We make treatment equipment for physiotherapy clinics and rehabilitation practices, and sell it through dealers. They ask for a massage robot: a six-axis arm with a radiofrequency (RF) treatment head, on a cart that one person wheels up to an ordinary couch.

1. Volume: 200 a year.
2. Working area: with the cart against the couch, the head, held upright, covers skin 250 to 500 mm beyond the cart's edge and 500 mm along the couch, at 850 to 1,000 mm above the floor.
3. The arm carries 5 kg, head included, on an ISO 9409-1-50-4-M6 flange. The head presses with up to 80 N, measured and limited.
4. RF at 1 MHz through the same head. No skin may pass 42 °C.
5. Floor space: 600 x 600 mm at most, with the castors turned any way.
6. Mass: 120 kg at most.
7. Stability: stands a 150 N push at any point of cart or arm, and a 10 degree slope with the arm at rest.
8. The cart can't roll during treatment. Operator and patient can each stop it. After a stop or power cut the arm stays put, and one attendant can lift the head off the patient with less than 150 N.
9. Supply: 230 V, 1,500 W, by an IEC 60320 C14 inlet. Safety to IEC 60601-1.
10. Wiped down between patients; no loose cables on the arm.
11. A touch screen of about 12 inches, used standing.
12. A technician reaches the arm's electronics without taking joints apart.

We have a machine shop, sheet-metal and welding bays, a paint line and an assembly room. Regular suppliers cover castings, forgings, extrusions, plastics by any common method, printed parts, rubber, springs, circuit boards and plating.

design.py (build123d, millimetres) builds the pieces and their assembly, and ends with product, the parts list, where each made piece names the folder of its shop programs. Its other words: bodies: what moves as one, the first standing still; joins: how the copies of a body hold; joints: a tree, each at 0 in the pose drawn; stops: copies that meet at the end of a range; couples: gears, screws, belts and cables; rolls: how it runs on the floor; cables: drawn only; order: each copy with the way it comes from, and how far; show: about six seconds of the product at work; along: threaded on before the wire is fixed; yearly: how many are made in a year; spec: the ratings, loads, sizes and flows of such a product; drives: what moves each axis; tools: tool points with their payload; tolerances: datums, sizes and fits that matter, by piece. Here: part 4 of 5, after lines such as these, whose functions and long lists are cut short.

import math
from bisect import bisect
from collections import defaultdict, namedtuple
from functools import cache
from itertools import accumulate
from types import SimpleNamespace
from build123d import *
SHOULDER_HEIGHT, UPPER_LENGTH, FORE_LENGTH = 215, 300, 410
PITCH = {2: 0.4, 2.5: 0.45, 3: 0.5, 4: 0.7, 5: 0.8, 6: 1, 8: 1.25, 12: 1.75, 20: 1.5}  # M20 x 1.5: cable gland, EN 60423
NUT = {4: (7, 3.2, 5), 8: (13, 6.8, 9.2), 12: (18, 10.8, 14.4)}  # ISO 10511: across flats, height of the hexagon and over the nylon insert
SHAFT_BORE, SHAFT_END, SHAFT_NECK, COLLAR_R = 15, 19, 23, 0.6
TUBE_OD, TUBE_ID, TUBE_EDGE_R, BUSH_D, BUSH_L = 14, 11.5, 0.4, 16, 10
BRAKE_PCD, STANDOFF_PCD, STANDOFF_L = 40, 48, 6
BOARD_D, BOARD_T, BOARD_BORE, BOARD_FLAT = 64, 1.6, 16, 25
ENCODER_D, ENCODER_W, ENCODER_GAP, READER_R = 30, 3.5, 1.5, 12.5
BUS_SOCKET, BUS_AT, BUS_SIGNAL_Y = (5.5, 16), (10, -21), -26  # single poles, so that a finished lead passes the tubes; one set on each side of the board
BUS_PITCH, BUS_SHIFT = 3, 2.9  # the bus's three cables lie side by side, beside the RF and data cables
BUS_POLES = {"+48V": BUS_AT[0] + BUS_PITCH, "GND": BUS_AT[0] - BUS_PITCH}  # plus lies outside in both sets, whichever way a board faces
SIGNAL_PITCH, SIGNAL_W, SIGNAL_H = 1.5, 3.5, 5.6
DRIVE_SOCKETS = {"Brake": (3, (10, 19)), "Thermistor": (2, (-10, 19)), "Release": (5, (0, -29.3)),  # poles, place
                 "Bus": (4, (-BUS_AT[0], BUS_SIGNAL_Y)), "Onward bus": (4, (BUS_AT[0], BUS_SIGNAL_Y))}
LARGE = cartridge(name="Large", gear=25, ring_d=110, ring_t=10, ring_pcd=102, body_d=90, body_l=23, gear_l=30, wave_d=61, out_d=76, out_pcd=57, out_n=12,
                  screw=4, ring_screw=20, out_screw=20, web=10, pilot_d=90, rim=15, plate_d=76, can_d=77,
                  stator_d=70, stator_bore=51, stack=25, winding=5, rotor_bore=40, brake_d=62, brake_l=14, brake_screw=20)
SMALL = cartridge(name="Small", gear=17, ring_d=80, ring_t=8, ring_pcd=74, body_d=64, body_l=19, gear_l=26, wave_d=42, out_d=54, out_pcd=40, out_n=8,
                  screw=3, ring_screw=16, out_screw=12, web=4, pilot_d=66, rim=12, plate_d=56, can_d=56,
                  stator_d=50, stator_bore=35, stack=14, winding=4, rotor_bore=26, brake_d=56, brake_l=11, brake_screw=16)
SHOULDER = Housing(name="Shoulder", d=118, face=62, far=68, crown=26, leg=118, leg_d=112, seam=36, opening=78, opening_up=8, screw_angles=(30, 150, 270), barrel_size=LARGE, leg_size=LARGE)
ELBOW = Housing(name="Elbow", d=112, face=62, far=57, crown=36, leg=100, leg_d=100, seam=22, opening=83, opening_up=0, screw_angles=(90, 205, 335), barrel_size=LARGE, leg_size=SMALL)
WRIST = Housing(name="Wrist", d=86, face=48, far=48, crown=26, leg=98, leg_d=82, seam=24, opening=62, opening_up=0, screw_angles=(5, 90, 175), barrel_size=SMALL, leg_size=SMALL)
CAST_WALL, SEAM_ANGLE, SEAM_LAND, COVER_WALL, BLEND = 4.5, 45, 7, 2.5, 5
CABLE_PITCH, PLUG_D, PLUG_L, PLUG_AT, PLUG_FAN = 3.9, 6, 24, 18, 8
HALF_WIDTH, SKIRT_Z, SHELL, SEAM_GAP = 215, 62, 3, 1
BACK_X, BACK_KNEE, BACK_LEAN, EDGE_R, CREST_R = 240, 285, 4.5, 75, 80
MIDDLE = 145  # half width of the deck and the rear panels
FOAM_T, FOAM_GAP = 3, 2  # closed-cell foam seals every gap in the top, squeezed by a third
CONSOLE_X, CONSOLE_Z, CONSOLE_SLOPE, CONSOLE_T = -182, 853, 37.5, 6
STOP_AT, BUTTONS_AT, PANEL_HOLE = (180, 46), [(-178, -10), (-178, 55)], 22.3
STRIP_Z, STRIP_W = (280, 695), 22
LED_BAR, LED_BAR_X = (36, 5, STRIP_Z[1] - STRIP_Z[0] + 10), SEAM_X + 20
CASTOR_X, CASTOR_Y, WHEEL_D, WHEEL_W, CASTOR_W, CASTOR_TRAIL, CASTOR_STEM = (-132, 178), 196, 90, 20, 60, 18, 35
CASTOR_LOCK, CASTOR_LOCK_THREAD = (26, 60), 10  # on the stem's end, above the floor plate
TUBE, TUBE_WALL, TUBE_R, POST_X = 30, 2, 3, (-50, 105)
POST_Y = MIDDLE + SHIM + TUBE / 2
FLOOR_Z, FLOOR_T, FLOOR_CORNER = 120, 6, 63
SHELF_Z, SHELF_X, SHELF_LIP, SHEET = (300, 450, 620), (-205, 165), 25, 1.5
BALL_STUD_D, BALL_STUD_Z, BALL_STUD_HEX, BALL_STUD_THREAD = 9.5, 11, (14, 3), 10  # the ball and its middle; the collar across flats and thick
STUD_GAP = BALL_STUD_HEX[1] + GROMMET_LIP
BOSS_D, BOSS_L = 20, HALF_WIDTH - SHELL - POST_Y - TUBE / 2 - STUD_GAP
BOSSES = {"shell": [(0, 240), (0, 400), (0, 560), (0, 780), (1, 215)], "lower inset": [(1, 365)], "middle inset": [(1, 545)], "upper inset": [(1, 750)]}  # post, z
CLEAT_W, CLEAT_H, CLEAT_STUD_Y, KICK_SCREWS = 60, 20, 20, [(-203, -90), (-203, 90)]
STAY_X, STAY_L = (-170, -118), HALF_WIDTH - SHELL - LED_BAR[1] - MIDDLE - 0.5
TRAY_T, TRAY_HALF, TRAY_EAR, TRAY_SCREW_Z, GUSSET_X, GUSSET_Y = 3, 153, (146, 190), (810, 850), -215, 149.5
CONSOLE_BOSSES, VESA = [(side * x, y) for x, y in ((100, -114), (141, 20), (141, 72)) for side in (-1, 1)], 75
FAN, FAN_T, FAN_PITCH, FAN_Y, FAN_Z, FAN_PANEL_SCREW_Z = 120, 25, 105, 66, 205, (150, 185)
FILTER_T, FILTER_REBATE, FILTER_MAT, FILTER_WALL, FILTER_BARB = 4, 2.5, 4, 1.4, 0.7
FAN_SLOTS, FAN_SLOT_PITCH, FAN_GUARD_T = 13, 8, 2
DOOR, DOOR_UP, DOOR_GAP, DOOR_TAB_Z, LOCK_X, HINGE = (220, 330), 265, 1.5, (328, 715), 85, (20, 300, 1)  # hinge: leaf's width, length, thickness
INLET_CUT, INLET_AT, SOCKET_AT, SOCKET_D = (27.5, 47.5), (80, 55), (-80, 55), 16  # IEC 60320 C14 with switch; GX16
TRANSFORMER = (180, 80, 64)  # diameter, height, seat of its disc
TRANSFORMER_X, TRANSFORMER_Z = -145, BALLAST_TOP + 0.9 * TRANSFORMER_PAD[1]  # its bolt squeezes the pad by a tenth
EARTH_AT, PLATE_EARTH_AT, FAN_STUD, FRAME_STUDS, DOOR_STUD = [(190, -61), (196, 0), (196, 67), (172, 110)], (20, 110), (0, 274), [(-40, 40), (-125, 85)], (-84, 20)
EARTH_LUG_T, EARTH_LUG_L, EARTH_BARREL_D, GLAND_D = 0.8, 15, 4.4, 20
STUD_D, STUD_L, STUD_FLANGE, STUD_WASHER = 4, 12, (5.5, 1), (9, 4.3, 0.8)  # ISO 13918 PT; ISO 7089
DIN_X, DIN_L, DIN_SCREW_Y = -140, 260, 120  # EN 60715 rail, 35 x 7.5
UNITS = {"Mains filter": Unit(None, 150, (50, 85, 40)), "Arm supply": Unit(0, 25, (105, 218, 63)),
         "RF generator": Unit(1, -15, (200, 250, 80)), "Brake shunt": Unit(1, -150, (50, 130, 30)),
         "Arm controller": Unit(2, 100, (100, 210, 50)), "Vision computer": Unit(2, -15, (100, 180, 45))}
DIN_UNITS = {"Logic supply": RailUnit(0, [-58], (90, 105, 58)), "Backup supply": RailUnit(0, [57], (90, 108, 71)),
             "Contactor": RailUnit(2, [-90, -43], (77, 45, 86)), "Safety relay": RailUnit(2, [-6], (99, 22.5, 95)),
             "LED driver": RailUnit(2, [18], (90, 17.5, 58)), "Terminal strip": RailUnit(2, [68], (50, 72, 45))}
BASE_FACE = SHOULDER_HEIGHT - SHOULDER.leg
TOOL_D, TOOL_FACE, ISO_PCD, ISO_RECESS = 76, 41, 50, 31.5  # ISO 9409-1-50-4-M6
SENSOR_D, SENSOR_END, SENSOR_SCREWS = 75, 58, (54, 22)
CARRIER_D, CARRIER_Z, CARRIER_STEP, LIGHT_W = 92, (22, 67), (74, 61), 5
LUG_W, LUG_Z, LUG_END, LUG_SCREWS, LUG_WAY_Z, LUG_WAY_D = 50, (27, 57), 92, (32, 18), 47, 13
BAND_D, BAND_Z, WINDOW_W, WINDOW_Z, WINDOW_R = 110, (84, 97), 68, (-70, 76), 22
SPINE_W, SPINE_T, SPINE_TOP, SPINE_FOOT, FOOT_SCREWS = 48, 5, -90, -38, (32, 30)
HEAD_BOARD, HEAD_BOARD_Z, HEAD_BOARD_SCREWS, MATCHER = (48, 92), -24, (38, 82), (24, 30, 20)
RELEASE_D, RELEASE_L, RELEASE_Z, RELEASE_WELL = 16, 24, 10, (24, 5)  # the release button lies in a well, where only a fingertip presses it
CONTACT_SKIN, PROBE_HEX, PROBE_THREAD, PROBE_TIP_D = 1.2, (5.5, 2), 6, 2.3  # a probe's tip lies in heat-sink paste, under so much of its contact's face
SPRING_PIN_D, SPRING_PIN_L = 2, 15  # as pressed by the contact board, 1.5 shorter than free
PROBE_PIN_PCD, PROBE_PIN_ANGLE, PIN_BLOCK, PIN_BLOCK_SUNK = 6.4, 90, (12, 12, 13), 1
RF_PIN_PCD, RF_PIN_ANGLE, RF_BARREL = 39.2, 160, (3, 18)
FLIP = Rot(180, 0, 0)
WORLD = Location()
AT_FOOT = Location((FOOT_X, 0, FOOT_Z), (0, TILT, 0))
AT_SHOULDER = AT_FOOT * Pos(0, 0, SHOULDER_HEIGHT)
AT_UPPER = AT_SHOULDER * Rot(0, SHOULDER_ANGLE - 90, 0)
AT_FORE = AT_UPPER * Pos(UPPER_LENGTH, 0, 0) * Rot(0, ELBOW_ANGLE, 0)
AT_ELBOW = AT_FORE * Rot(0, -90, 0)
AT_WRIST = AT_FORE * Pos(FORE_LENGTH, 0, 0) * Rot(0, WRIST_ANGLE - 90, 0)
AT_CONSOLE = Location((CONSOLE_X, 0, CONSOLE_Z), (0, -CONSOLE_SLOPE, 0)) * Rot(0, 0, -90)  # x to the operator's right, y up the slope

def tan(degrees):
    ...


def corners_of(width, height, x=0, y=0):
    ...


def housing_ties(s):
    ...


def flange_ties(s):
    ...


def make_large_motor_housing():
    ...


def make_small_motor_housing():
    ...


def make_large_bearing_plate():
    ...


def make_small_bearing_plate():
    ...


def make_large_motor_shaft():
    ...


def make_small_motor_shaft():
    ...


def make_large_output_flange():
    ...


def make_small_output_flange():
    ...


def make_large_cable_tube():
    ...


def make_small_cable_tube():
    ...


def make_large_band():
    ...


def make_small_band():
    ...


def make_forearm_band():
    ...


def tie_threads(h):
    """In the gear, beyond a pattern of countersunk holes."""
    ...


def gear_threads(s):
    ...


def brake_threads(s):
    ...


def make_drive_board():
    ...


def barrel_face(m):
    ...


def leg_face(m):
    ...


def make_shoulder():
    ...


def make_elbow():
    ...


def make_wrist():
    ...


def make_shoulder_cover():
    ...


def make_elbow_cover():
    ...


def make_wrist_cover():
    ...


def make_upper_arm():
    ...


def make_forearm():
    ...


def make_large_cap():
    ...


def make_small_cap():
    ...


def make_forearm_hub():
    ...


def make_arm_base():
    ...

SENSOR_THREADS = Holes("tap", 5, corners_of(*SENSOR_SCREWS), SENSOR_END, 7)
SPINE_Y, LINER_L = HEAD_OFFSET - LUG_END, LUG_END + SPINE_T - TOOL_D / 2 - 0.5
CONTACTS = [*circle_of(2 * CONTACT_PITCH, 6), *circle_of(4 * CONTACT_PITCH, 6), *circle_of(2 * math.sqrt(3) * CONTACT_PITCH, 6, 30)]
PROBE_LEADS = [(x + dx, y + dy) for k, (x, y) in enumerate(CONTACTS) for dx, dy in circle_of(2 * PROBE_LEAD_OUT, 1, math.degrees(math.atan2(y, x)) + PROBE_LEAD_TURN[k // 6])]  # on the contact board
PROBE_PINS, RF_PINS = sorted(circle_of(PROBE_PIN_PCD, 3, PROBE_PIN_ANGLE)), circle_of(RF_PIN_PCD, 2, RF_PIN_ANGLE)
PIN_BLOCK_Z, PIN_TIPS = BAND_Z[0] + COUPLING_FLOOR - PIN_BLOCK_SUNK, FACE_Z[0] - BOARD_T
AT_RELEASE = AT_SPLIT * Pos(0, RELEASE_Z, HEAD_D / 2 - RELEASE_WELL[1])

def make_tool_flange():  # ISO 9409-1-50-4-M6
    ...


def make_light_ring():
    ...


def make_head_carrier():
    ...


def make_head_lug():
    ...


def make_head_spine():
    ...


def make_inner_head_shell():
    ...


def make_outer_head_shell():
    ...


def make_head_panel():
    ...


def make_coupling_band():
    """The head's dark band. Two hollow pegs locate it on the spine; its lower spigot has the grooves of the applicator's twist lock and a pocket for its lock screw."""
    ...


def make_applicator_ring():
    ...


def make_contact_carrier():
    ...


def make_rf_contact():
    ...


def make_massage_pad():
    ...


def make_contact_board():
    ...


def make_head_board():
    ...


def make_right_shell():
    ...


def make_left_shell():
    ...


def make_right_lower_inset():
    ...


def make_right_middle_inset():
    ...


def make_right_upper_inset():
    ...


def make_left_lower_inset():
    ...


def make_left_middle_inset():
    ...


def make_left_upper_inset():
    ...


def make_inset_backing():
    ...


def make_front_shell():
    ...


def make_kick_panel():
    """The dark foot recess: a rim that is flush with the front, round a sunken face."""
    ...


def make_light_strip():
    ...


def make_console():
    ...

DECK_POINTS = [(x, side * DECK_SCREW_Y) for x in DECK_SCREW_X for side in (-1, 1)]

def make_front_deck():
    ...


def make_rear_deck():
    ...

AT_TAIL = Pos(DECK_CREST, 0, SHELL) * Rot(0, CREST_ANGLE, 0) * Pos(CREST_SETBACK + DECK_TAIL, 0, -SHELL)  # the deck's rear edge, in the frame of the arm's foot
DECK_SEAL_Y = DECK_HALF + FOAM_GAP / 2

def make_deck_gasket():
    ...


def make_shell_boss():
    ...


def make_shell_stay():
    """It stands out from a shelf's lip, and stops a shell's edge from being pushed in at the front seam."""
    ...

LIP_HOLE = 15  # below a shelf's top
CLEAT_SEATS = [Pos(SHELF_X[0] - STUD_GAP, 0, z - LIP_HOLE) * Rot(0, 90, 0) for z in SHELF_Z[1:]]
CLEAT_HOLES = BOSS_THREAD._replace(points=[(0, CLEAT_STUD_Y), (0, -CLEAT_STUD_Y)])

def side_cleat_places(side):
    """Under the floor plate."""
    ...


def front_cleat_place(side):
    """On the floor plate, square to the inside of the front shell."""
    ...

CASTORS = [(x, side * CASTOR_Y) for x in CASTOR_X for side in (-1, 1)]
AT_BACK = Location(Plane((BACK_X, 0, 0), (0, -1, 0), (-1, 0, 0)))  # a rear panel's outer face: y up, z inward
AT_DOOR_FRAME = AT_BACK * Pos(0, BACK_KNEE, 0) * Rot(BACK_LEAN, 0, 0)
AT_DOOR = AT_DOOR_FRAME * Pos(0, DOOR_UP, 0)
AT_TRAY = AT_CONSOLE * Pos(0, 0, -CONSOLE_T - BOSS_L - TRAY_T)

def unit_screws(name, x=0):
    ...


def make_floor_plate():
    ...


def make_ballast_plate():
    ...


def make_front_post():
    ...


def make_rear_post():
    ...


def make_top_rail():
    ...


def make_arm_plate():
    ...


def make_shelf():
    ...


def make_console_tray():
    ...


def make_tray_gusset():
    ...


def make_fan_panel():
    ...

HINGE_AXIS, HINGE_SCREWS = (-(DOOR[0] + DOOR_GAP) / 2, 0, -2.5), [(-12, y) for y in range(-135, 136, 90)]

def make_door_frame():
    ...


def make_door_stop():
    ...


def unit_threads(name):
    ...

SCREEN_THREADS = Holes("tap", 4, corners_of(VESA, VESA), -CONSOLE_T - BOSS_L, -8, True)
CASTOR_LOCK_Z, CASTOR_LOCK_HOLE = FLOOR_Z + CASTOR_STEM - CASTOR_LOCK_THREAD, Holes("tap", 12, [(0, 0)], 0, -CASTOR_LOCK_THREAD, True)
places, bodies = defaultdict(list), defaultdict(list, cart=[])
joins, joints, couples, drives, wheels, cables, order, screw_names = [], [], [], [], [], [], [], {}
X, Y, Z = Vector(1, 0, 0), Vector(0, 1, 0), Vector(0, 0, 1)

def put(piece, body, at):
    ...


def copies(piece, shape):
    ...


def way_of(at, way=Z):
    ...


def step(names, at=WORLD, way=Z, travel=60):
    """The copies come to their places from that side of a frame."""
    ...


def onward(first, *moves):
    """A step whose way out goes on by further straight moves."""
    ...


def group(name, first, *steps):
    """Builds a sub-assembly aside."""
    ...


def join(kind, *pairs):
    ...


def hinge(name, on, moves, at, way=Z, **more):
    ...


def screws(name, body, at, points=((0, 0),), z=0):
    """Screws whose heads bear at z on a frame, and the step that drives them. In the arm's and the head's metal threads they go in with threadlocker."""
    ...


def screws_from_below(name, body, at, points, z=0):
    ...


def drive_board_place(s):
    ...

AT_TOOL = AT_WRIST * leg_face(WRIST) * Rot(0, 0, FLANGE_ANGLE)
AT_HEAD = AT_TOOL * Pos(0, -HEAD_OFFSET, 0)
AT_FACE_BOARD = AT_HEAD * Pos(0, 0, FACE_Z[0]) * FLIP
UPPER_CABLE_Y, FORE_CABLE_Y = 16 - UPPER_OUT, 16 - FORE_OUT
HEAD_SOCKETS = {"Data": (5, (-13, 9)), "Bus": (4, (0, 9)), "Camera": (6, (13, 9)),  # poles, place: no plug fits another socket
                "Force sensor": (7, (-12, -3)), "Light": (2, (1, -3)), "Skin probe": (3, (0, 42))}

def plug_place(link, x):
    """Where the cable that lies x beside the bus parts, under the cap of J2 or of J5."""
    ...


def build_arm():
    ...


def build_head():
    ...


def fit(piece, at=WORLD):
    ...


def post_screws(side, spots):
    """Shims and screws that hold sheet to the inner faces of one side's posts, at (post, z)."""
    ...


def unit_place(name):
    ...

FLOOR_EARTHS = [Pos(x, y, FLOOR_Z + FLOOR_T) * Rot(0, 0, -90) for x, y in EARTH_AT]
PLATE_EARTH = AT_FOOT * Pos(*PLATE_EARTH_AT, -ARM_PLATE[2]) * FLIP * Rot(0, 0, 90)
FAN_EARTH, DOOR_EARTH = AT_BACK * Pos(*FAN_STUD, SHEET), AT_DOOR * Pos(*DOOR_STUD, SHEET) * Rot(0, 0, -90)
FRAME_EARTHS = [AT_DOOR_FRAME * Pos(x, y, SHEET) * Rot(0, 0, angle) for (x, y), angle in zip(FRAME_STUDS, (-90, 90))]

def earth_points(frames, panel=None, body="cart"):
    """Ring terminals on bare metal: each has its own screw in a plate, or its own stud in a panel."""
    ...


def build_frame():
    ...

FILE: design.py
def build_shelves():
    for level, z in enumerate(SHELF_Z):
        shelf, steps = fit("Shelf", Pos(0, 0, z - SHEET)), []
        for name in (n for n, u in UNITS.items() if u.shelf == level):
            steps += [step(fit(name, unit_place(name))), screws_from_below("ISO7380 M4x8", "cart", unit_place(name), unit_screws(name), -SHEET)]
        if clipped := [fit(name, Pos(DIN_X, y, z)) for name, u in DIN_UNITS.items() if u.shelf == level for y in u.ys]:
            rail, points = fit("DIN rail", Pos(DIN_X, 0, z)), [(DIN_X, side * DIN_SCREW_Y) for side in (1, -1)]
            join("snap", *((unit, rail) for unit in clipped))
            steps += [step(rail), screws_from_below("ISO4762 M4x10", "cart", WORLD, points, z - SHEET), step([fit("Nut M4", Pos(x, y, z + 1)) for x, y in points]), step(clipped)]
        for side in (-1, 1):
            lip, points = Pos(0, side * MIDDLE, z - LIP_HOLE) * Rot(90 * side, 0, 0), [(x, 0) for x in STAY_X]
            steps += [step([fit("Shell stay", lip * Pos(*p)) for p in points], lip, -Z), screws("ISO4762 M5x12", "cart", lip, points, SHEET)]
        if level:
            rings = [fit("Shelf grommet", CLEAT_SEATS[level - 1] * Pos(x, y, STUD_GAP) * FLIP) for x, y in CLEAT_HOLES.points]
            join("snap", *((rubber, shelf) for rubber in rings))
            steps.append(step(rings, way=-X))
        order.append(step(group(f"shelf {level + 1}", shelf, *steps), way=-X, travel=400))
        for side in (-1, 1):
            post_screws(side, [(k, z - LIP_HOLE) for k in (0, 1)])


def build_back():
    panel = fit("Fan panel", AT_BACK)
    steps = [*earth_points([FAN_EARTH], panel)]
    for k, x in enumerate((-FAN_Y, FAN_Y), 1):
        at, outside, points = AT_BACK * Pos(x, FAN_Z, SHEET), AT_BACK * Pos(x, FAN_Z, 0) * FLIP, corners_of(FAN_PITCH, FAN_PITCH)
        guard = fit("Fan filter", outside)
        hinge(f"fan {k}", "cart", f"fan {k}", at)
        steps += [step([fit("Fan frame", at), put("Fan rotor", f"fan {k}", at)], at), step(guard, outside), screws("ISO7380 M4x40", "cart", outside, points, FILTER_T),
                  step(fit("Fan guard", at * Pos(0, 0, FAN_T)), at), step([fit("Nut M4", at * Pos(*p, FAN_T + FAN_GUARD_T)) for p in points], at)]
    order.append(step(group("fan panel", panel, *steps), way=X, travel=200))
    for k, outside in enumerate(places["Fan filter"], 1):  # the mats are changed from outside, by hand
        mat, cover = fit("Filter mat", outside), fit("Filter cover", outside)
        join("snap", (cover, f"Fan filter-{k}"))
        order.extend([step(mat, outside), step(cover, outside)])
    frame, stop = fit("Door frame", AT_DOOR_FRAME), fit("Door stop", AT_DOOR * Pos(DOOR[0] / 2 + 7, 0, SHEET))
    inlet, socket_at = fit("Mains inlet", AT_DOOR_FRAME * Pos(*INLET_AT)), AT_DOOR_FRAME * Pos(*SOCKET_AT)
    join("weld", (stop, frame))  # spot welds
    join("snap", (inlet, frame))
    order.append(step(group("door frame", frame, step(stop, AT_DOOR), step([inlet, fit("Patient socket", socket_at)], AT_DOOR, -Z),
                            step(fit("Socket nut", socket_at * Pos(0, 0, SHEET)), AT_DOOR), *earth_points(FRAME_EARTHS, frame)), AT_DOOR, -Z, 200))
    for side in (-1, 1):
        post_screws(side, [(1, z) for z in FAN_PANEL_SCREW_Z + DOOR_TAB_Z])
    gasket, front, rear = (fit(name, AT_FOOT) for name in ("Deck gasket", "Front deck", "Rear deck"))
    tail = fit("Tail seal", AT_FOOT * AT_TAIL * Pos(FOAM_T / 2, 0, 0))
    join("glue", (gasket, "Arm plate-1"), (tail, rear))  # self-adhesive
    order.extend([step(gasket, AT_FOOT), step(front, AT_FOOT), step(group("rear deck", rear, step(tail, AT_FOOT * AT_TAIL, X)), AT_FOOT), screws("ISO7380 M4x8", "cart", AT_FOOT, DECK_POINTS, SHELL)])


def build_door():
    pin_at, lock_at = AT_DOOR * Pos(HINGE_AXIS), AT_DOOR * Pos(LOCK_X, 0, 0)
    door, leaves = put("Door", "door", AT_DOOR), [fit("Fixed hinge leaf", pin_at), put("Moving hinge leaf", "door", pin_at)]
    lock = [put("Lock barrel", "door", lock_at), put("Lock plug", "lock", lock_at)]
    join("weld", (leaves[1], door))  # spot welds
    hinge("door", "cart", "door", pin_at, Y, range=[0, 170], holds_by="hand")
    hinge("lock", "door", "lock", lock_at, range=[-90, 0], holds_by=lock)
    leaf = group("door", door, step(leaves, AT_DOOR, -Z), step(lock, AT_DOOR, -Z), step(put("Lock nut", "door", lock_at * Pos(0, 0, SHEET)), AT_DOOR),
                 step(put("Lock cam", "lock", lock_at * Rot(0, 0, 90)), AT_DOOR), *earth_points([DOOR_EARTH], door, "door"))
    order.extend([step(leaf, AT_DOOR, -Z), screws_from_below("TAPPING 2.9x6.5", "cart", pin_at, HINGE_SCREWS, -HINGE_AXIS[2] - HINGE[2])])


def build_console():
    ears = Pos(POST_X[0] - TUBE / 2 - TRAY_T, 0, 0) * Rot(0, -90, 0)
    sheet, gussets = fit("Console tray", AT_TRAY), [fit("Tray gusset", Pos(0, side * GUSSET_Y + TRAY_T / 2, 0) * Rot(90, 0, 0)) for side in (-1, 1)]
    join("weld", *((gusset, sheet) for gusset in gussets))  # MIG stitches
    screen, frame_seal = fit("Touch screen", AT_CONSOLE), fit("Screen seal", AT_CONSOLE * Pos(0, 0, -CONSOLE_T - FOAM_GAP))
    tray = group("screen", sheet, step(gussets, way=-Z), step(screen, AT_TRAY), screws_from_below("ISO4762 M4x10", "cart", AT_TRAY, SCREEN_THREADS.points), step(frame_seal, AT_TRAY))
    order.extend([step(tray, way=-X), *(onward(screws("ISO7380 M5x8", "cart", ears, [(z, side * POST_Y) for z in TRAY_SCREW_Z]), Y * side * 80) for side in (1, -1))])
    (console, rim_seal), stop_at = (fit(name, AT_CONSOLE * Pos(0, 0, -CONSOLE_T)) for name in ("Console", "Console seal")), AT_CONSOLE * Pos(*STOP_AT)
    bosses = [fit("Shell boss", AT_TRAY * Pos(x, y, TRAY_T) * FLIP) for x, y in CONSOLE_BOSSES]
    stop = [fit("Stop button body", stop_at), put("Stop button head", "stop button", stop_at)]
    nuts = [fit("Button nut", AT_CONSOLE * Pos(x, y, -CONSOLE_T) * FLIP) for x, y in (STOP_AT, *BUTTONS_AT)]
    join("glue", (frame_seal, screen), (rim_seal, console), *((boss, console) for boss in bosses))
    joints.append({"name": "stop button", "type": "slide", "on": "cart", "moves": "stop button", "at": list(stop_at.position), "axis": way_of(stop_at, -Z), "range": [0, 5], "holds_by": stop})
    top = group("console", console, step(rim_seal, AT_TRAY), step(bosses, AT_TRAY, -Z), step(stop, AT_TRAY), step([fit("Push button", AT_CONSOLE * Pos(*p)) for p in BUTTONS_AT], AT_TRAY), step(nuts, AT_TRAY, -Z))
    order.extend([step(top, AT_TRAY), screws_from_below("ISO4762 M5x16", "cart", AT_TRAY, CONSOLE_BOSSES) | {"travel": 500}])


def build_front():
    order.extend([step(fit("Kick panel"), way=-X), screws("ISO7380 M5x8", "cart", WORLD, KICK_SCREWS, FLOOR_Z + FLOOR_T + COVER_WALL) | {"travel": 80}])
    shell, cleats, feet = fit("Front shell"), [fit("Lower cleat"), fit("Upper cleat")], {side: fit("Skirt cleat", front_cleat_place(side)) for side in (-1, 1)}
    studs = [fit("Ball stud", seat * Pos(*p)) for seat in CLEAT_SEATS for p in CLEAT_HOLES.points]
    join("glue", *((cleat, shell) for cleat in (*cleats, *feet.values())))
    order.append(step(group("front shell", shell, step(cleats, way=X), step(studs, way=X), *(step(foot, way=Y * -side) for side, foot in feet.items())), way=-X, travel=200))
    order.extend(onward(screws("ISO4762 M5x25", "cart", front_cleat_place(side), z=CLEAT_H) | {"travel": 90}, X * 50, Y * side * 80) for side in feet)


def build_sides():
    """Each side is bonded up on the bench, snaps on the posts from outside, and is locked by two screws from below."""
    for side, hand in ((-1, "Right"), (1, "Left")):
        shell, *insets = panels = [fit(f"{hand} {kind}") for kind in BOSSES]
        bar = fit("LED bar", Pos(LED_BAR_X, side * (HALF_WIDTH - SHELL - LED_BAR[1] / 2), STRIP_Z[0] - 5))
        strip = fit("Light strip", Pos(0, side * (HALF_WIDTH - SHELL / 2) + SHELL / 2, 0) * Rot(90, 0, 0))
        backing = fit("Inset backing", Pos(0, side * (HALF_WIDTH - 1.5 * SHELL) + SHELL / 2, 0) * Rot(90, 0, 0))
        cleats, bosses, studs = [fit("Skirt cleat", at) for at in side_cleat_places(side)], [], []
        for panel, spots in zip(panels, BOSSES.values()):
            for at in (Pos(POST_X[k], side * (HALF_WIDTH - SHELL - BOSS_L), z) * Rot(90 * side, 0, 0) for k, z in spots):
                bosses.append(fit("Shell boss", at))
                studs.append(fit("Ball stud", at))
                join("glue", (bosses[-1], panel))
        seals = [fit(f"{hand} seam tape"), fit("Deck seal", AT_FOOT * Pos(0, side * DECK_SEAL_Y, 0))]
        join("glue", (bar, shell), (strip, bar), *((backing, panel) for panel in panels), *((cleat, shell) for cleat in cleats), *((seal, panel) for seal in seals for panel in (shell, insets[-1])))
        steps = [step([bar, backing, *cleats], way=Y * -side), step([strip, *insets], way=Y * side), *(step(seal, way=Y * -side) for seal in seals), step(bosses, way=Y * -side), step(studs, way=Y * -side)]
        order.append(step(group(f"{hand} side".lower(), shell, *steps), way=Y * side, travel=120))
        order.extend(screws("ISO4762 M5x25", "cart", at * FLIP) for at in side_cleat_places(side))


# ---- Cables
def lay(d, colour, *runs):
    """A cable along runs of (body, frame, corner, ...), with its corners rounded to a little over three diameters."""
    corners, through = [(body, (at * Pos(p)).position) for body, at, *points in runs for p in points], []
    ways = [(b[1] - a[1]).normalized() for a, b in zip(corners, corners[1:])]
    for (body, p), a, b in zip(corners, [ways[0], *ways], [*ways, ways[-1]]):
        half = a.get_angle(b) / 2
        reach = 3.2 * d * tan(half)
        arc = [(p - a * reach, a), (p + (b - a).normalized() * reach * tan(half / 2), (a + b).normalized()), (p + b * reach, b)] if half > 4 else [(p, (a + b).normalized())]
        through += [[body, list(spot), list(way)] for spot, way in arc]
    cables.append({"d": d, "finish": f"{colour} plastic", "through": through})


DUCT_Y = 193  # the cables climb between the posts and the side shells


def terminal(name, side, x, out=DUCT_Y):
    """From a terminal of a cased unit out into the duct on that side."""
    z = unit_place(name).position.Z + 15
    return [(x, side * UNITS[name].size[1] / 2, z), (x, side * out, z)]


def din_terminal(name, x=0, y=0, z=SHELF_Z[2] + 112, copy=0):
    """From the top of a unit on the rail upward."""
    u = DIN_UNITS[name]
    return [(DIN_X + x, u.ys[copy] + y, level) for level in (SHELF_Z[u.shelf] + u.size[2], z)]


def to_duct(points, side):
    return [*points, (points[-1][0], side * DUCT_Y, points[-1][2])]


def behind(at, x, y, z0, z1):
    return [tuple((at * Pos(x, y, z)).position) for z in (z0, z1)]


def wire(d, colour, start, end, *between):
    lay(d, colour, ("cart", WORLD, *start, *between, *reversed(end)))


def twin(colour, start, end, *between):
    """A lead with its black return beside it."""
    wire(1.6, colour, start, end, *between)
    lay(1.6, "black", ("cart", Pos(2, 0, 0), start[0]), ("cart", Pos(2, 0, 2), *start[1:], *between, *reversed(end[1:])), ("cart", Pos(2, 0, 0), end[0]))


def wire_earths():
    """The inlet's earth has its own screw on the floor plate; from there one lead goes to each fixed panel and to the arm plate, and from the door frame one to the door."""
    def lug(at):
        lift = (STUD_FLANGE[1] + STUD_WASHER[2]) * (at in (FAN_EARTH, DOOR_EARTH, *FRAME_EARTHS))
        return [tuple((at * Pos(x, 0, lift + EARTH_BARREL_D / 2)).position) for x in (EARTH_LUG_L, EARTH_LUG_L + 12)]

    def above(at, z):
        return *lug(at)[1][:2], z

    wire(3, "green", behind(AT_DOOR_FRAME, INLET_AT[0] + 8, INLET_AT[1] - 15, 28, 48), lug(FLOOR_EARTHS[0]))
    wire(3, "green", lug(FLOOR_EARTHS[1]), lug(FAN_EARTH), above(FLOOR_EARTHS[1], FAN_STUD[1]))
    wire(3, "green", lug(FLOOR_EARTHS[2]), lug(FRAME_EARTHS[0]), above(FLOOR_EARTHS[2], BACK_KNEE))
    wire(3, "green", lug(FLOOR_EARTHS[3]), lug(PLATE_EARTH), above(FLOOR_EARTHS[3], 700), above(PLATE_EARTH, 760))
    lay(3, "green", ("cart", WORLD, *lug(FRAME_EARTHS[1])), ("cart", AT_DOOR, (-102, -90, 38)), ("door", WORLD, *reversed(lug(DOOR_EARTH))))

def wire_cabinet():
    top = FLOOR_Z + FLOOR_T

    def coil(y, out):
        return [(x, y, TRANSFORMER_Z + TRANSFORMER[1] / 2) for x in (TRANSFORMER_X + math.sqrt((TRANSFORMER[0] / 2) ** 2 - y * y), out)]

    inlet = behind(AT_DOOR_FRAME, *INLET_AT, 28, 52)
    wire(6, "brown", inlet, [terminal("Mains filter", -1, 165)[0], (165, -INLET_AT[0], top + 15)])
    wire(6, "brown", terminal("Mains filter", 1, 135, 85), coil(40, 20))
    wire(6, "brown", to_duct(coil(-20, 50), -1), terminal("Arm supply", -1, 50))
    wire(6, "brown", to_duct(coil(-60, -5), -1), to_duct(din_terminal("Logic supply", 25, -40, 385), -1), (-88, -DUCT_Y, 215), (-88, -DUCT_Y, 330))
    wire(6, "brown", to_duct(coil(-40, 30), -1), terminal("RF generator", -1, 30))
    wire(8, "red", terminal("Arm supply", -1, -15), to_duct(din_terminal("Contactor", 18, -10), -1), (-15, -DUCT_Y, 660))
    wire(8, "red", din_terminal("Contactor", -18, -10), din_terminal("Contactor", -18, copy=1))
    wire(8, "red", to_duct(din_terminal("Contactor", 18, 0, 745, 1), -1), terminal("Arm controller", -1, 71))
    wire(4, "red", terminal("Arm controller", -1, 80), terminal("Brake shunt", -1, -135), (80, -DUCT_Y, 510))
    wire(3, "grey", terminal("Arm controller", 1, 78), terminal("RF generator", 1, 78))
    wire(4, "grey", terminal("Arm controller", 1, 60), terminal("Vision computer", 1, 22))
    wire(4, "orange", to_duct(din_terminal("Logic supply", -10, 40, 385), 1), to_duct(din_terminal("Terminal strip", -10, 30, 690), 1))
    wire(3, "orange", to_duct(din_terminal("Terminal strip", 10, 30, 690), 1), terminal("Vision computer", 1, -25))
    wire(3, "orange", to_duct(din_terminal("Terminal strip", 10, 20, 705), 1), terminal("Arm controller", 1, 69))
    twin("orange", din_terminal("Logic supply", 10, 45, 395), din_terminal("Backup supply", 10, -45, 395))
    wire(3, "orange", to_duct(din_terminal("Backup supply", 5, 45, 400), 1), terminal("Arm controller", 1, 86), *((x, DUCT_Y, 660) for x in (DIN_X + 5, 86)))
    twin("orange", din_terminal("Terminal strip", 10, -30), din_terminal("Safety relay", 10))
    twin("orange", din_terminal("Terminal strip", -10, -30, 695), din_terminal("LED driver", -10, 0, 695))
    for x in (0, -10):  # each contactor's coil, and its mirror contact
        for copy, y, z in ((0, -2, 738), (1, -7, 730)):
            twin("yellow", din_terminal("Safety relay", x, y, z), din_terminal("Contactor", x, 12, z, copy))
    wire(3, "yellow", terminal("Arm controller", -1, 86), to_duct(din_terminal("Safety relay", -30, -5, 756), -1), (86, -DUCT_Y, 756))
    wire(2, "yellow", to_duct(din_terminal("Safety relay", 30, 0, 740), -1), terminal("RF generator", -1, -72), (-85, -DUCT_Y, 560))
    for side in (-1, 1):
        fan = [(BACK_X - FAN_T + 2, side * FAN_Y, z) for z in (FAN_Z + FAN / 2, 290 + 4 * side)]
        bar = [(LED_BAR_X, side * (HALF_WIDTH - SHELL - LED_BAR[1]), STRIP_Z[1]), (LED_BAR_X, side * POST_Y, STRIP_Z[1]), (LED_BAR_X, side * POST_Y, 755)]
        twin("orange", fan, to_duct(din_terminal("Terminal strip", 3 * side, 10, 715), 1), *((180, y, fan[1][2]) for y in (side * FAN_Y, DUCT_Y)), (-92 + 3 * side, DUCT_Y, 380 + 4 * side), (-92 + 3 * side, DUCT_Y, 640))
        twin("white", bar, din_terminal("LED driver", LED_BAR_X - DIN_X, 4 * side, 755))
    wire(3, "yellow", behind(AT_CONSOLE, *STOP_AT, -47, -110), din_terminal("Safety relay", 20, -5, 765), (-90, -120, 775))
    wire(3, "yellow", behind(AT_DOOR_FRAME, *SOCKET_AT, 10, 50), to_duct(din_terminal("Safety relay", -20, 5, 740), 1), (180, -SOCKET_AT[0], 480), (150, DUCT_Y, 480), (-80, DUCT_Y, 520), (-80, DUCT_Y, 660))
    reset, park = BUTTONS_AT
    wire(3, "yellow", behind(AT_CONSOLE, *reset, -30, -100), din_terminal("Safety relay", 0, 5, 770))
    wire(2, "grey", behind(AT_CONSOLE, *park, -30, -65), terminal("Arm controller", 1, 130), (-80, DUCT_Y, 730), (130, DUCT_Y, 715))
    for x, y in CASTORS:
        side, riser = math.copysign(1, y), 140 + math.copysign(2, x)
        wire(3, "violet", [(x, y, z) for z in (CASTOR_LOCK_Z + CASTOR_LOCK[1], 262)], terminal("Arm controller", side, riser, CASTOR_Y + 5), (riser, y + 5 * side, 262))
    wire(5, "black", behind(AT_CONSOLE, 0, 0, -CONSOLE_T - BOSS_L, -90), terminal("Vision computer", -1, 10), (10, 0, 740), (10, -DUCT_Y, 740))


def wire_arm():
    """The bus is plugged into each drive board and out again; the RF and data cables pass beside it, and part at a plug in each link.

    Every lead is threaded with its plugs on, the widest first: the release's and the bus's signal plugs, then the single poles and the in-line plugs.
    All are fine-stranded torsion cables, and lie loose in tubes and links, so that a joint's twist spreads from plug to plug.
    A cable lies x beside the middle, and is shifted in the plane of its bends.
    """
    def loop_y(m):
        return max(-m.face - m.barrel_size.rear + 17, 28)

    def leg(m, x, shift=0):
        end = -m.leg - m.leg_size.rear
        return [(x, shift, end), (x, shift, end + 13 - shift), (x, loop_y(m) + shift, end + 13 - shift)]

    def barrel(m, x, shift=0):
        return [(x, loop_y(m) + shift, shift), (x, -m.face - m.barrel_size.rear, shift)]

    def in_housing(m, *points):
        return m.name.lower(), {"Shoulder": AT_SHOULDER, "Elbow": AT_ELBOW, "Wrist": AT_WRIST}[m.name], *points

    def across(m, x):
        return in_housing(m, *leg(m, x), *barrel(m, x))

    def bus_plug(face, s, side, x):
        """From the plug of the cable that lies x beside the middle away from its board, on that side of the housing."""
        board = face * drive_board_place(s)
        y, high = (BUS_AT[1], BUS_SOCKET[1]) if x else (BUS_SIGNAL_Y, SIGNAL_H)
        return [tuple((board * Pos(side * way_of(board, X)[0] * (BUS_AT[0] - x), y, BOARD_T + z)).position) for z in (high, BUS_SOCKET[1] + 14)]

    def leg_socket(m, side, x):
        return bus_plug(leg_face(m), m.leg_size, side, x)

    def barrel_socket(m, side, x):
        return reversed(bus_plug(barrel_face(m), m.barrel_size, side, x))

    def base(x, shift=0):
        return "cart", AT_FOOT, (x, shift, -70), (x, shift, BASE_FACE - LARGE.link_seat)

    def upper(x, shift=0):
        y, seat, end = UPPER_CABLE_Y + 1.5 * shift, -SHOULDER.face - LARGE.link_seat, UPPER_LENGTH - shift
        return "upper arm", AT_UPPER, (shift, seat, -x), (shift, y, -x), (end, y, x), (end, seat, x)

    def fore(x, shift=0):
        y, end = FORE_CABLE_Y + 1.5 * shift, FORE_LENGTH - shift
        return "forearm", AT_FORE, (ELBOW.leg + SMALL.link_seat, shift, x), (175, shift, x), (290, 1.5 * shift - 80, x), (360, y, x), (end, y, x), (end, -WRIST.face - SMALL.link_seat, x)

    def lug(x, shift=0):
        return "head", AT_TOOL, (x, -shift, SMALL.link_seat), (x, -shift, LUG_WAY_Z - shift), (x, -LUG_END, LUG_WAY_Z - shift)

    def head_socket(name, y=-8, aside=0):
        x, z = HEAD_SOCKETS[name][1]
        return [(x + aside, y, HEAD_BOARD_Z + z), (x + aside, SPINE_Y - SPINE_T - STANDOFF_L - BOARD_T - SIGNAL_H, HEAD_BOARD_Z + z)]

    def back(run):
        return *run[:2], *reversed(run[2:])

    def from_leg(m, x):
        return in_housing(m, *leg(m, x, BUS_SHIFT), *barrel_socket(m, -1, x))

    def into_barrel(m, x):
        return in_housing(m, *leg_socket(m, -1, x), *barrel(m, x, BUS_SHIFT))

    def riser(name, x, side=1):
        return "cart", WORLD, *terminal(name, side, x), (x, side * DUCT_Y, 765), (x, side * 60, 765)

    for colour, x in (("red", BUS_AT[0] - BUS_POLES["+48V"]), ("grey", 0), ("black", BUS_AT[0] - BUS_POLES["GND"])):
        lay(3, colour, riser("Arm controller", 60 + x, -1), base(x, BUS_SHIFT), from_leg(SHOULDER, x))
        lay(3, colour, into_barrel(SHOULDER, x), upper(x, BUS_SHIFT), back(into_barrel(ELBOW, x)))
        lay(3, colour, back(from_leg(ELBOW, x)), fore(x, BUS_SHIFT), back(into_barrel(WRIST, x)))
        for m in (SHOULDER, ELBOW, WRIST):
            lay(3, colour, in_housing(m, *leg_socket(m, 1, x), *barrel_socket(m, 1, x)))
    lay(3, "grey", back(from_leg(WRIST, 0)), lug(0, BUS_SHIFT), ("head", AT_HEAD, (0, -8, LUG_WAY_Z - BUS_SHIFT), *head_socket("Bus")))
    elbow_board, (x, y) = AT_ELBOW * barrel_face(ELBOW) * drive_board_place(LARGE) * Pos(0, 0, BOARD_T), DRIVE_SOCKETS["Release"][1]
    lay(2, "orange", ("elbow", elbow_board, (x, y, SIGNAL_H), (x, y, 12.5), (9, 0, 12.5)), back(in_housing(ELBOW, *leg(ELBOW, 0))), fore(0), back(across(WRIST, 0)), lug(0),
        ("head", AT_HEAD, (0, -12, LUG_WAY_Z), (0, -12, RELEASE_Z)), ("head", AT_HEAD * AT_RELEASE, (0, 0, -RELEASE_L)))
    matcher_y, matcher_z = SPINE_FOOT + 16, BAND_Z[0] - SPINE_T - MATCHER[2]
    for colour, x, start, end in (("brown", CABLE_PITCH, riser("RF generator", 40), [(CABLE_PITCH, matcher_y, z) for z in (LUG_WAY_Z, matcher_z)]),
                                  ("blue", -CABLE_PITCH, riser("Vision computer", 5), [(-CABLE_PITCH, -8, LUG_WAY_Z), *head_socket("Data")])):
        first, second = plug_place("upper arm", -x), plug_place("forearm", x)
        lay(3, colour, start, base(x), across(SHOULDER, x), upper(x)[:4], ("upper arm", first, (0, 0, 0)))
        lay(3, colour, ("upper arm", first, (0, 0, PLUG_L), (0, 0, PLUG_L + 10)), ("upper arm", AT_UPPER, (240, UPPER_CABLE_Y + x, 0), *upper(x)[4:]),
            back(across(ELBOW, x)), fore(x)[:5], ("forearm", second, (0, 0, PLUG_L + 10), (0, 0, PLUG_L)))
        lay(3, colour, ("forearm", second, (0, 0, 0)), ("forearm", AT_FORE, *fore(x)[-2:]), back(across(WRIST, x)), lug(x), ("head", AT_HEAD, *end))
    for name, x, start in (("Camera", 2, [(2, 0, SENSOR_END), (2, 0, LUG_WAY_Z + 3.5)]), ("Force sensor", -2, [(-2, 7.7, LUG_WAY_Z + 3.5)])):
        lay(2, "grey", ("head", AT_TOOL, *start), ("head", AT_HEAD, (x, -16, LUG_WAY_Z + 3.5), *head_socket(name, -16)))
    gap_y, light_z, tap_z = 0.3 - TOOL_D / 2, LUG_WAY_Z - 3.5, matcher_z + 8
    lay(1, "white", ("head", AT_TOOL, (10, gap_y, SMALL.link_face + LIGHT_W), (10, gap_y, light_z), (3, gap_y, light_z)), ("head", AT_HEAD, (3, 4, light_z), *head_socket("Light", 4)))
    for k, (x, y) in enumerate(PROBE_PINS, -1):  # they float with the patient, and have 4 kV insulation
        aside = [(10 + SIGNAL_PITCH * k, 10, LUG_WAY_Z + z) for z in (7, -7)]
        lay(1, "grey", ("head", AT_HEAD, (x, y, PIN_TIPS - SPRING_PIN_L), (x, y, LUG_WAY_Z + 20), *aside, *head_socket("Skin probe", 10, SIGNAL_PITCH * k)))
    for probe, land in zip(CONTACTS, PROBE_LEADS):
        lay(0.6, "white", ("head", AT_FACE_BOARD * Pos(0, 0, BOARD_T), (*probe, PROBE_HEX[1]), (*probe, PROBE_HEX[1] + 2), (*land, PROBE_HEX[1] + 2), (*land, 0)))
    for (x, y), tap in zip(RF_PINS, ((-8, matcher_y + MATCHER[1] / 2), (MATCHER[0] / 2, -10))):
        lay(1.6, "brown", ("head", AT_HEAD, (*tap, tap_z), (x, y, tap_z), (x, y, PIN_BLOCK_Z + PIN_BLOCK[2] - RF_BARREL[1])))


for stage in (build_frame, build_console, build_shelves, build_back, build_arm, build_head, build_front, build_sides, build_door, wire_earths, wire_cabinet, wire_arm):
    stage()


# ---- Bill of pieces
def made(material, finish, *names):
    return {name: {"folder": name.lower().replace(" ", "_"), "material": material, "finish": finish} for name in names}


def bought(name, material, finish, grams, *threads):
    return {"bought": name, "material": material, "finish": finish, "grams": grams, **({"threads": list(threads)} if threads else {})}


def thread(male, d, pitch, z0, z1, x=0, y=0):
    return {"male": male, "d": d, "pitch": pitch, "from": [x, y, z0], "to": [x, y, z1]}


def tapped(h):
    return [thread(False, h.d, PITCH[h.d], h.top, h.top - h.depth, x, y) for x, y in h.points]


def cartridge_pieces(s, gear, motor, brake, grams):
    parts = [("gear housing", gear, "alloy steel", "grey steel"), ("gear output", gear, "bearing steel", "bright steel"), ("wave generator", gear, "bearing steel", "bright steel"),
             ("stator", motor, "laminated silicon steel", "steel"), ("winding", motor, "copper, potted", "copper"), ("rotor", motor, "steel ring with neodymium magnets", "nickel"),
             ("brake", brake, "steel", "blackened steel"), ("brake disc", brake, "steel", "steel"),
             ("dust ring", f"felt ring {s.out_d - 0.5} x {s.flange_d - 1} x 8, oiled", "felt", "grey felt")]
    threads = {"gear housing": tapped(tie_threads(housing_ties(s))), "gear output": tapped(gear_threads(s)) + tapped(tie_threads(flange_ties(s))), "brake": tapped(brake_threads(s))}
    return {**{f"{s.name} {part}": bought(*data, g, *threads.get(part, [])) for (part, *data), g in zip(parts, grams)},
            **made("aluminium 6061-T6", "aluminium", *(f"{s.name} {n}" for n in ("motor housing", "bearing plate", "output flange", "cable tube"))),
            **made("alloy steel 42CrMo4", "bright steel", f"{s.name} motor shaft")}


WHITE, DARK, GREY, BLACK = "#f2f2f2 paint", "#414144 paint", "#66676a paint", "#1c1c1e paint"
BEARING = "shielded ball bearing 6804-2Z, 20 x 32 x 7"
CONTACT_BLOCK = "block of three gilt spring contacts, 3 A, stroke 3"
CASTOR = "medical twin-wheel castor 90, M12 x 35, 80 kg, with electric total lock, 24 V 0.5 A, latching, with position switch"
STOP = "emergency stop button 22 mm, 40 mm head, twist release, 2 NC, with shroud"
AXIAL_FAN, PIANO_HINGE, CAM_LOCK = "axial fan 120 x 120 x 25, 24 V 4 W, 135 m3/h", "steel piano hinge 40 x 300 x 1", "cam lock 19 x 16, cranked cam 35"
pieces = {
    **made("ABS", WHITE, "Front shell", "Right shell", "Left shell", "Front deck", "Rear deck"),
    **made("ABS", DARK, *(f"{hand} {kind} inset" for hand in ("Right", "Left") for kind in ("lower", "middle", "upper"))),
    **made("ABS", GREY, "Console"),
    **made("ABS", "white plastic", "Shell boss", "Shell stay", "Contact carrier", "Lower cleat", "Upper cleat", "Skirt cleat"),
    **made("ABS", "black plastic", "Inset backing"),
    **made("acrylic", "#1fc4e6 plastic", "Light strip"),
    **made("acrylic", "#7fd6ae plastic", "Light ring"),
    **made("ABS", "#8c8c8e paint", "Shoulder cover"),
    **made("ABS", WHITE, "Elbow cover", "Wrist cover", "Inner head shell", "Outer head shell"),
    **made("ABS", "#505053 plastic", "Kick panel"),
    **made("TPE", "#505053 plastic", "Large cap", "Small cap"),
    **made("PA12", BLACK, "Head panel", "Coupling band"),
    **made("mild steel S235", BLACK, "Floor plate", "Front post", "Rear post", "Top rail", "Ballast plate", "Console tray", "Tray gusset"),
    **made("galvanised steel DX51D", "zinc steel", "Shelf"),
    **made("steel DC01", WHITE, "Fan panel"),
    **made("steel DC01", DARK, "Door frame", "Door", "Door stop"),
    **made("aluminium A356", WHITE, "Shoulder", "Elbow", "Wrist", "Upper arm", "Forearm"),
    **made("aluminium 6061-T6", WHITE, "Arm base"),
    **made("aluminium 6061-T6", "aluminium", "Arm plate", "Forearm hub", "Tool flange"),
    **made("aluminium 6061-T6", "polished aluminium", "Large band", "Small band", "Forearm band", "Head carrier", "Head lug", "Applicator ring"),
    **made("aluminium 5052-H32", "aluminium", "Head spine"),
    **made("stainless steel 316", "stainless steel", "RF contact"),
    **made("silicone", "light grey rubber", "Massage pad"),
    **made("foam", "grey foam", "Deck gasket"),  # closed-cell EPDM, self-adhesive
    **made("FR4", "green", "Drive board", "Head board", "Contact board"),
    **cartridge_pieces(LARGE, "strain wave reducer, flat hollow unit 25 with crossed roller bearing, high torque, 100 to 1, 140 N m average, 87 N m at 2000 rpm, 204 N m peak",
                       "frameless torque motor 70 x 25, bore 40, 1.7 N m at 2250 rpm, 48 V 10.5 A, with winding thermistor",
                       "spring-applied disc brake 2 N m, 24 V 7 W, bore 19 with flats, 62 x 14", (640, 430, 140, 250, 55, 156, 230, 24, 2.5)),
    **cartridge_pieces(SMALL, "strain wave reducer, flat hollow unit 17 with crossed roller bearing, 100 to 1, 24 N m",
                       "frameless torque motor 50 x 14, bore 26, 0.42 N m, 48 V 4.4 A, with winding thermistor",
                       "spring-applied disc brake 0.5 N m, 24 V 5 W, bore 19 with flats, 56 x 11", (280, 180, 60, 69, 22, 49, 135, 21, 1.8)),
    **{piece: {"bought": name} for piece, name in screw_names.items()},
    **{f"Nut M{d}": {"bought": f"ISO10511 M{d}"} for d in NUT},
    **{f"Dowel {size}": {"bought": f"ISO2338 {size}"} for size in ("3x8", "3x12", "6x16")},
    "Bearing inner ring": bought(BEARING, "bearing steel", "ground steel", 7),
    "Bearing outer ring": bought(BEARING, "bearing steel", "ground steel", 12),
    "O-ring": {"bought": "ORING 23x1.5"},
    **{f"Washer M{d}": {"bought": f"ISO7089 M{d}"} for d in (4, 8)},
    **{name: bought(f"self-adhesive closed-cell EPDM foam {shape}, cut to length", "foam", "grey foam", grams) for name, shape, grams in (
        ("Console seal", "strip 3 x 3", 1.5), ("Screen seal", "strip 6 x 3", 2.1), ("Tail seal", "strip 3 x 3", 0.35), ("Deck seal", "T section 12 x 4.5", 1.4))},
    **{f"{hand} seam tape": bought("self-adhesive butyl sealing tape 20 x 1, cut to length", "rubber", "black rubber", 2.5) for hand in ("Right", "Left")},
    "Earth stud": bought("weld stud M4 x 12, ISO 13918 PT, steel 4.8, copper plated", "mild steel S235", "copper plated steel", 1.04, thread(True, STUD_D, PITCH[STUD_D], 2, STUD_L)),
    "Ball stud": bought("ball stud M5 x 10, ball 9.5", "steel", "zinc steel", 10, thread(True, 5, PITCH[5], 0, -BALL_STUD_THREAD)),
    **{f"{name} grommet": bought(f"rubber grommet for a 12 mm hole, 12 x 8, {t} mm panel", "rubber", "black rubber", grams) for name, t, grams in (("Post", TUBE_WALL, 0.95), ("Shelf", SHEET, 0.91))},
    "Shim": bought("slotted shim 5.5 x 16 x 1", "steel", "zinc steel", 1.1),
    "Wave washer": bought("wave spring washer for bearing 6201, 31.6 x 26.4 x 0.4, 50 N", "spring steel", "bright steel", 0.744) | {"flexible": True},
    "Felt ring": bought("felt ring 13.5 x 20 x 4", "felt", "grey felt", 0.2),
    "In-line plug": bought("keyed push-pull plug and socket in line, screened, 6 x 24", "pa6", "black plastic", 2),
    "Cable gland": bought("split cable gland M20 x 1.5 with an insert for five cables", "pa6", "black plastic", 9, thread(True, GLAND_D, PITCH[GLAND_D], 0, -10)),
    "Tapped sleeve": bought("round spacer 10 x 30, tapped M5, plain mild steel", "mild steel", BLACK, 14, thread(False, 5, 0.8, 0, TUBE)),
    "Rail sleeve": bought("round spacer 14 x 9 x 30, plain mild steel", "mild steel", BLACK, 21),
    "Cable liner": bought("nylon cable bush 13 x 12 x 58.5", "pa6", "white plastic", 1.2),
    "Cable bush": bought("nylon cable bush 10 x 8 x 5", "pa6", "black plastic", 0.16),
    "Fan guard": bought("finger guard for a fan 120 x 120", "pa6", "black plastic", 15),
    "Fan filter": bought("guard of a fan filter 120 x 120", "pa6", "black plastic", 31),
    "Filter mat": bought("washable filter mat 120 x 120 x 4, 45 ppi", "foam", "black foam", 1.6),
    "Filter cover": bought("snap-on cover of a fan filter 120 x 120", "pa6", "black plastic", 19),
    "Shaft seal": bought("rotary shaft seal 20 x 28 x 4, nbr", "rubber NBR", "black rubber", 2),
    "Tube bush": bought("wrapped bush 14 x 16 x 10, PTFE-lined", "bronze", "bronze", 3.6),
    **{f"{name} encoder ring": bought(f"magnetic encoder ring 30 on a {hub} with set screw, bore {hole}, absolute {bits} bit", "steel", "blackened steel", grams,
                                      {"male": False, "d": 2, "pitch": PITCH[2], "from": [0, ENCODER_D / 2, ENCODER_W / 2], "to": [0, hole / 2, ENCODER_W / 2]})
       for name, hub, hole, bits, grams in (("Motor", "hub", SHAFT_END, 17, 10), ("Output", "shaft-end hub", TUBE_OD, 19, 14))},
    "Read head": bought("magnetic encoder read head chip, 5 x 5, 3.3 V", "epoxy", "black plastic", 0.1),
    "Bus socket": bought("gilt 3.5 mm bullet socket for a board, sleeved, with the lead's pin, 30 A, 60 A peak", "brass", "red plastic", 2),
    "Bus pin": bought("gilt 3.5 mm bullet pin for a board, with the lead's sleeved socket, 30 A, 60 A peak", "brass", "black plastic", 2),
    **{f"Socket {poles} poles": bought(f"keyed board socket with plug, 1.5 pitch, {poles} poles, 1 A", "pa6", "white plastic", 0.05 * (poles + 1)) for poles, _ in HEAD_SOCKETS.values()},
    "Lead socket": bought("keyed board socket MR30 with plug, 3 poles, 15 A, 30 A peak", "pa6 with brass contacts", "yellow plastic", 2),
    "Standoff": bought("brass hexagon spacer M3 x 6 with stud", "brass", "brass", 1.4, thread(True, 3, 0.5, 0, -6), thread(False, 3, 0.5, STANDOFF_L, 1.5)),
    "LED ring": bought("LED ring 80 x 76 x 5, green, 12 V 1 W", "polyimide", "white plastic", 4),
    "Force sensor": bought("six-axis force sensor 75 x 17, 200 N, 20 N m, ISO 9409-1-50, with cable way, 12 V", "aluminium", "aluminium", 190, *tapped(SENSOR_THREADS)),
    "Depth camera": bought("structured-light depth camera module 40 x 7, USB, 5 V 2 W", "glass", "black plastic", 15),
    "RF transformer": bought("potted RF matching transformer 1 MHz, 1 to 2, isolating 4 kV, 24 x 30 x 20", "epoxy", "black plastic", 45),
    "Contact block": bought(CONTACT_BLOCK, "pbt", "black plastic", 4),
    "Spring contacts": bought(CONTACT_BLOCK, "brass", "gold", 0.4),
    "RF spring contact": bought("gilt spring contact in a flanged barrel 3 x 18, 5 A, stroke 3", "brass", "gold", 1),
    "Skin probe": bought("thermistor probe M3 x 6 with a hexagon of 5.5 and a 2.3 tip, 10 k, 0.2 K, isolating 500 V, 1.5 s", "stainless steel", "stainless steel", 0.8, thread(True, 3, PITCH[3], 0, -PROBE_THREAD)),
    "Snap ring": bought("flat snap ring SB 95 for a bore, stainless", "spring steel", "bright steel", 16.7) | {"flexible": True},
    "Release button": bought("sealed flat panel push button 16 mm, momentary, 2 NO, 24 V 3 A", "stainless steel", "stainless steel", 14, thread(True, RELEASE_D, 1, 0, -14)),
    "Castor stem": bought(CASTOR, "steel", "chrome", 90, thread(True, 12, 1.75, FLOOR_Z, FLOOR_Z + CASTOR_STEM)),
    "Castor lock": bought(CASTOR, "steel and pa6", "black plastic", 110, *tapped(CASTOR_LOCK_HOLE)),
    "Castor body": bought(CASTOR, "zinc", "chrome", 220),
    "Castor wheels": bought(CASTOR, "pa6", "#e8e8e8 plastic", 130),
    "Castor tyre": bought(CASTOR, "polyurethane", "#303032 plastic", 25),
    "Castor hub cap": bought(CASTOR, "pa6", "#9a9a9c plastic", 7),
    "Touch screen": bought("12.1 inch open-frame touch monitor, VESA 75, 24 V 12 W", "glass", "#0b0d2c plastic", 1300, *tapped(SCREEN_THREADS)),
    "Stop button body": bought(STOP, "pa6", "#c81e14 plastic", 42, thread(True, 22, 1, 0, -14)),
    "Stop button head": bought(STOP, "pa6", "#e8241a plastic", 14),
    "Push button": bought("panel push button 22 mm, momentary, raised, 30 mm brass bezel, 5 A", "brass", "brass", 40, thread(True, 22, 1, 0, -16)),
    "Button nut": bought("panel nut M22 x 1", "brass", "nickel", 5, thread(False, 22, 1, 0, 3)),
    "Fan frame": bought(AXIAL_FAN, "pbt", "black plastic", 100),
    "Fan rotor": bought(AXIAL_FAN, "pbt", "dark grey plastic", 70),
    "Fixed hinge leaf": bought(PIANO_HINGE, "steel", DARK, 75),
    "Moving hinge leaf": bought(PIANO_HINGE, "steel", DARK, 60),
    "Lock barrel": bought(CAM_LOCK, "zinc", "chrome", 18, thread(True, 19, 1, 0, 16)),
    "Lock plug": bought(CAM_LOCK, "zinc", "chrome", 15),
    "Lock cam": bought(CAM_LOCK, "steel", "zinc steel", 13),
    "Lock nut": bought(CAM_LOCK, "steel", "zinc steel", 3, thread(False, 19, 1, 0, 3)),
    "Mains inlet": bought("snap-in C14 power entry module with two-pole switch and fuse, 250 V 10 A", "pa6", "black plastic", 28),
    "Patient socket": bought("GX16 panel socket, 4 pins, for the patient's stop switch", "zinc", "nickel", 12, thread(True, SOCKET_D, 1, 0, 10)),
    "Socket nut": bought("panel nut M16 x 1", "brass", "nickel", 1.3, thread(False, SOCKET_D, 1, 0, 2)),
    "Earth lug": bought("ring terminal M4 for the protective earth", "copper", "tin", 1),
    "DIN rail": bought("DIN rail EN 60715, 35 x 7.5 x 260", "steel", "zinc steel", 92),
    "Isolating transformer": bought("toroidal isolating transformer 230 V to 230 V, 1500 VA, with thermal fuse and inrush limiter", "steel and copper, potted", "black plastic", 10500),
    "Transformer disc": bought("mounting washer for a potted toroid, 9 x 45 x 4", "steel", "zinc steel", 48),
    "Transformer pad": bought("neoprene mounting pad for a toroid, 9 x 130 x 2", "rubber", "black rubber", 33),
    **{name: bought(label, "aluminium", "aluminium", grams, *tapped(unit_threads(name))) for name, label, grams in (
        ("Mains filter", "medical mains filter 250 V 10 A", 250), ("Arm supply", "medical power supply 48 V 1000 W, 21 A, 42 A for 5 s", 1700),
        ("RF generator", "RF generator module 1 MHz, 100 W out, 230 V 200 W, with interlock input", 2800),
        ("Brake shunt", "shunt regulator 52 V with braking resistor", 350),
        ("Arm controller", "six-axis motion controller, CAN, 24 V 15 W, with two safety outputs, four reversing 24 V outputs, eight inputs, a 48 V feed-through with soft start and 30 A fuse, and a 24 V one with 1 A time-lag fuse", 900),
        ("Vision computer", "fanless vision computer 24 V 40 W", 900))},
    **{name: bought(label, "pa6", finish, grams) for name, label, finish, grams in (
        ("Logic supply", "power supply for DIN rail, 24 V 150 W, 6.25 A", "grey plastic", 310),
        ("Backup supply", "DC UPS for DIN rail, 24 V 3 A, lithium battery 46 Wh with charger, protection and thermistor", "grey plastic", 520),
        ("Contactor", "safety contactor for DIN rail, two poles 48 V DC 32 A, mirror contact, coil 24 V", "grey plastic", 480),
        ("Safety relay", "two-channel safety relay for DIN rail, 24 V, three outputs, with monitored reset", "yellow plastic", 190),
        ("LED driver", "LED driver for DIN rail, 24 V, two channels", "white plastic", 70), ("Terminal strip", "fused terminal strip for DIN rail, 12 poles, 24 V", "grey plastic", 140))},
    "LED bar": bought("LED light bar 425 x 36 x 5, 24 V 4 W", "aluminium", "white plastic", 90),
}

if __name__ == "__main__":
    assembly = Compound(children=[
        *copies("Floor plate", make_floor_plate()),  # Floor plate
        *copies("Front post", make_front_post()),  # Front post
        *copies("Top rail", make_top_rail()),  # Top rail
        *copies("Rear post", make_rear_post()),  # Rear post
        *copies("Ballast plate", make_ballast_plate()),  # Ballast plate
        *copies("Arm plate", make_arm_plate()),  # Arm plate
        *copies("Shelf", make_shelf()),  # Shelf
        *copies("Shell stay", make_shell_stay()),  # Shell stay
        *copies("Fan panel", make_fan_panel()),  # Fan panel
        *copies("Door frame", make_door_frame()),  # Door frame
        *copies("Door stop", make_door_stop()),  # Door stop
        *copies("Console tray", make_console_tray()),  # Console tray
        *copies("Tray gusset", make_tray_gusset()),  # Tray gusset
        *copies("Console", make_console()),  # Console
        *copies("Shell boss", make_shell_boss()),  # Shell boss
        *copies("Front deck", make_front_deck()),  # Front deck
        *copies("Rear deck", make_rear_deck()),  # Rear deck
        *copies("Deck gasket", make_deck_gasket()),  # Deck gasket
        *copies("Shoulder", make_shoulder()),  # Shoulder
        *copies("Large motor housing", make_large_motor_housing()),  # Large motor housing
        *copies("Large bearing plate", make_large_bearing_plate()),  # Large bearing plate
        *copies("Large motor shaft", make_large_motor_shaft()),  # Large motor shaft
        *copies("Large output flange", make_large_output_flange()),  # Large output flange
        *copies("Large cable tube", make_large_cable_tube()),  # Large cable tube
        *copies("Drive board", make_drive_board()),  # Drive board
        *copies("Large band", make_large_band()),  # Large band
        *copies("Shoulder cover", make_shoulder_cover()),  # Shoulder cover
        *copies("Arm base", make_arm_base()),  # Arm base
        *copies("Upper arm", make_upper_arm()),  # Upper arm
        *copies("Elbow", make_elbow()),  # Elbow
        *copies("Small motor housing", make_small_motor_housing()),  # Small motor housing
        *copies("Small bearing plate", make_small_bearing_plate()),  # Small bearing plate
        *copies("Small motor shaft", make_small_motor_shaft()),  # Small motor shaft
        *copies("Small output flange", make_small_output_flange()),  # Small output flange
        *copies("Small cable tube", make_small_cable_tube()),  # Small cable tube
        *copies("Forearm band", make_forearm_band()),  # Forearm band
        *copies("Elbow cover", make_elbow_cover()),  # Elbow cover
        *copies("Forearm", make_forearm()),  # Forearm
        *copies("Forearm hub", make_forearm_hub()),  # Forearm hub
        *copies("Wrist", make_wrist()),  # Wrist
        *copies("Small band", make_small_band()),  # Small band
        *copies("Wrist cover", make_wrist_cover()),  # Wrist cover
        *copies("Large cap", make_large_cap()),  # Large cap
        *copies("Small cap", make_small_cap()),  # Small cap
        *copies("Tool flange", make_tool_flange()),  # Tool flange

        *copies("Light ring", make_light_ring()),  # Light ring
        *copies("Head carrier", make_head_carrier()),  # Head carrier
        *copies("Head lug", make_head_lug()),  # Head lug
        *copies("Inner head shell", make_inner_head_shell()),  # Inner head shell
        *copies("Outer head shell", make_outer_head_shell()),  # Outer head shell
        *copies("Head panel", make_head_panel()),  # Head panel
        *copies("Coupling band", make_coupling_band()),  # Coupling band
        *copies("Applicator ring", make_applicator_ring()),  # Applicator ring
        *copies("Contact carrier", make_contact_carrier()),  # Contact carrier
        *copies("Head spine", make_head_spine()),  # Head spine
        *copies("Head board", make_head_board()),  # Head board
        *copies("Massage pad", make_massage_pad()),  # Massage pad
        *copies("Contact board", make_contact_board()),  # Contact board
        *copies("RF contact", make_rf_contact()),  # RF contact
        *copies("Right shell", make_right_shell()),  # Right shell
        *copies("Light strip", make_light_strip()),  # Light strip
        *copies("Inset backing", make_inset_backing()),  # Inset backing
        *copies("Right lower inset", make_right_lower_inset()),  # Right lower inset
        *copies("Right middle inset", make_right_middle_inset()),  # Right middle inset
        *copies("Right upper inset", make_right_upper_inset()),  # Right upper inset
        *copies("Left shell", make_left_shell()),  # Left shell
        *copies("Left lower inset", make_left_lower_inset()),  # Left lower inset
        *copies("Left middle inset", make_left_middle_inset()),  # Left middle inset
        *copies("Left upper inset", make_left_upper_inset()),  # Left upper inset
        *copies("Kick panel", make_kick_panel()),  # Kick panel
        *copies("Front shell", make_front_shell()),  # Front shell
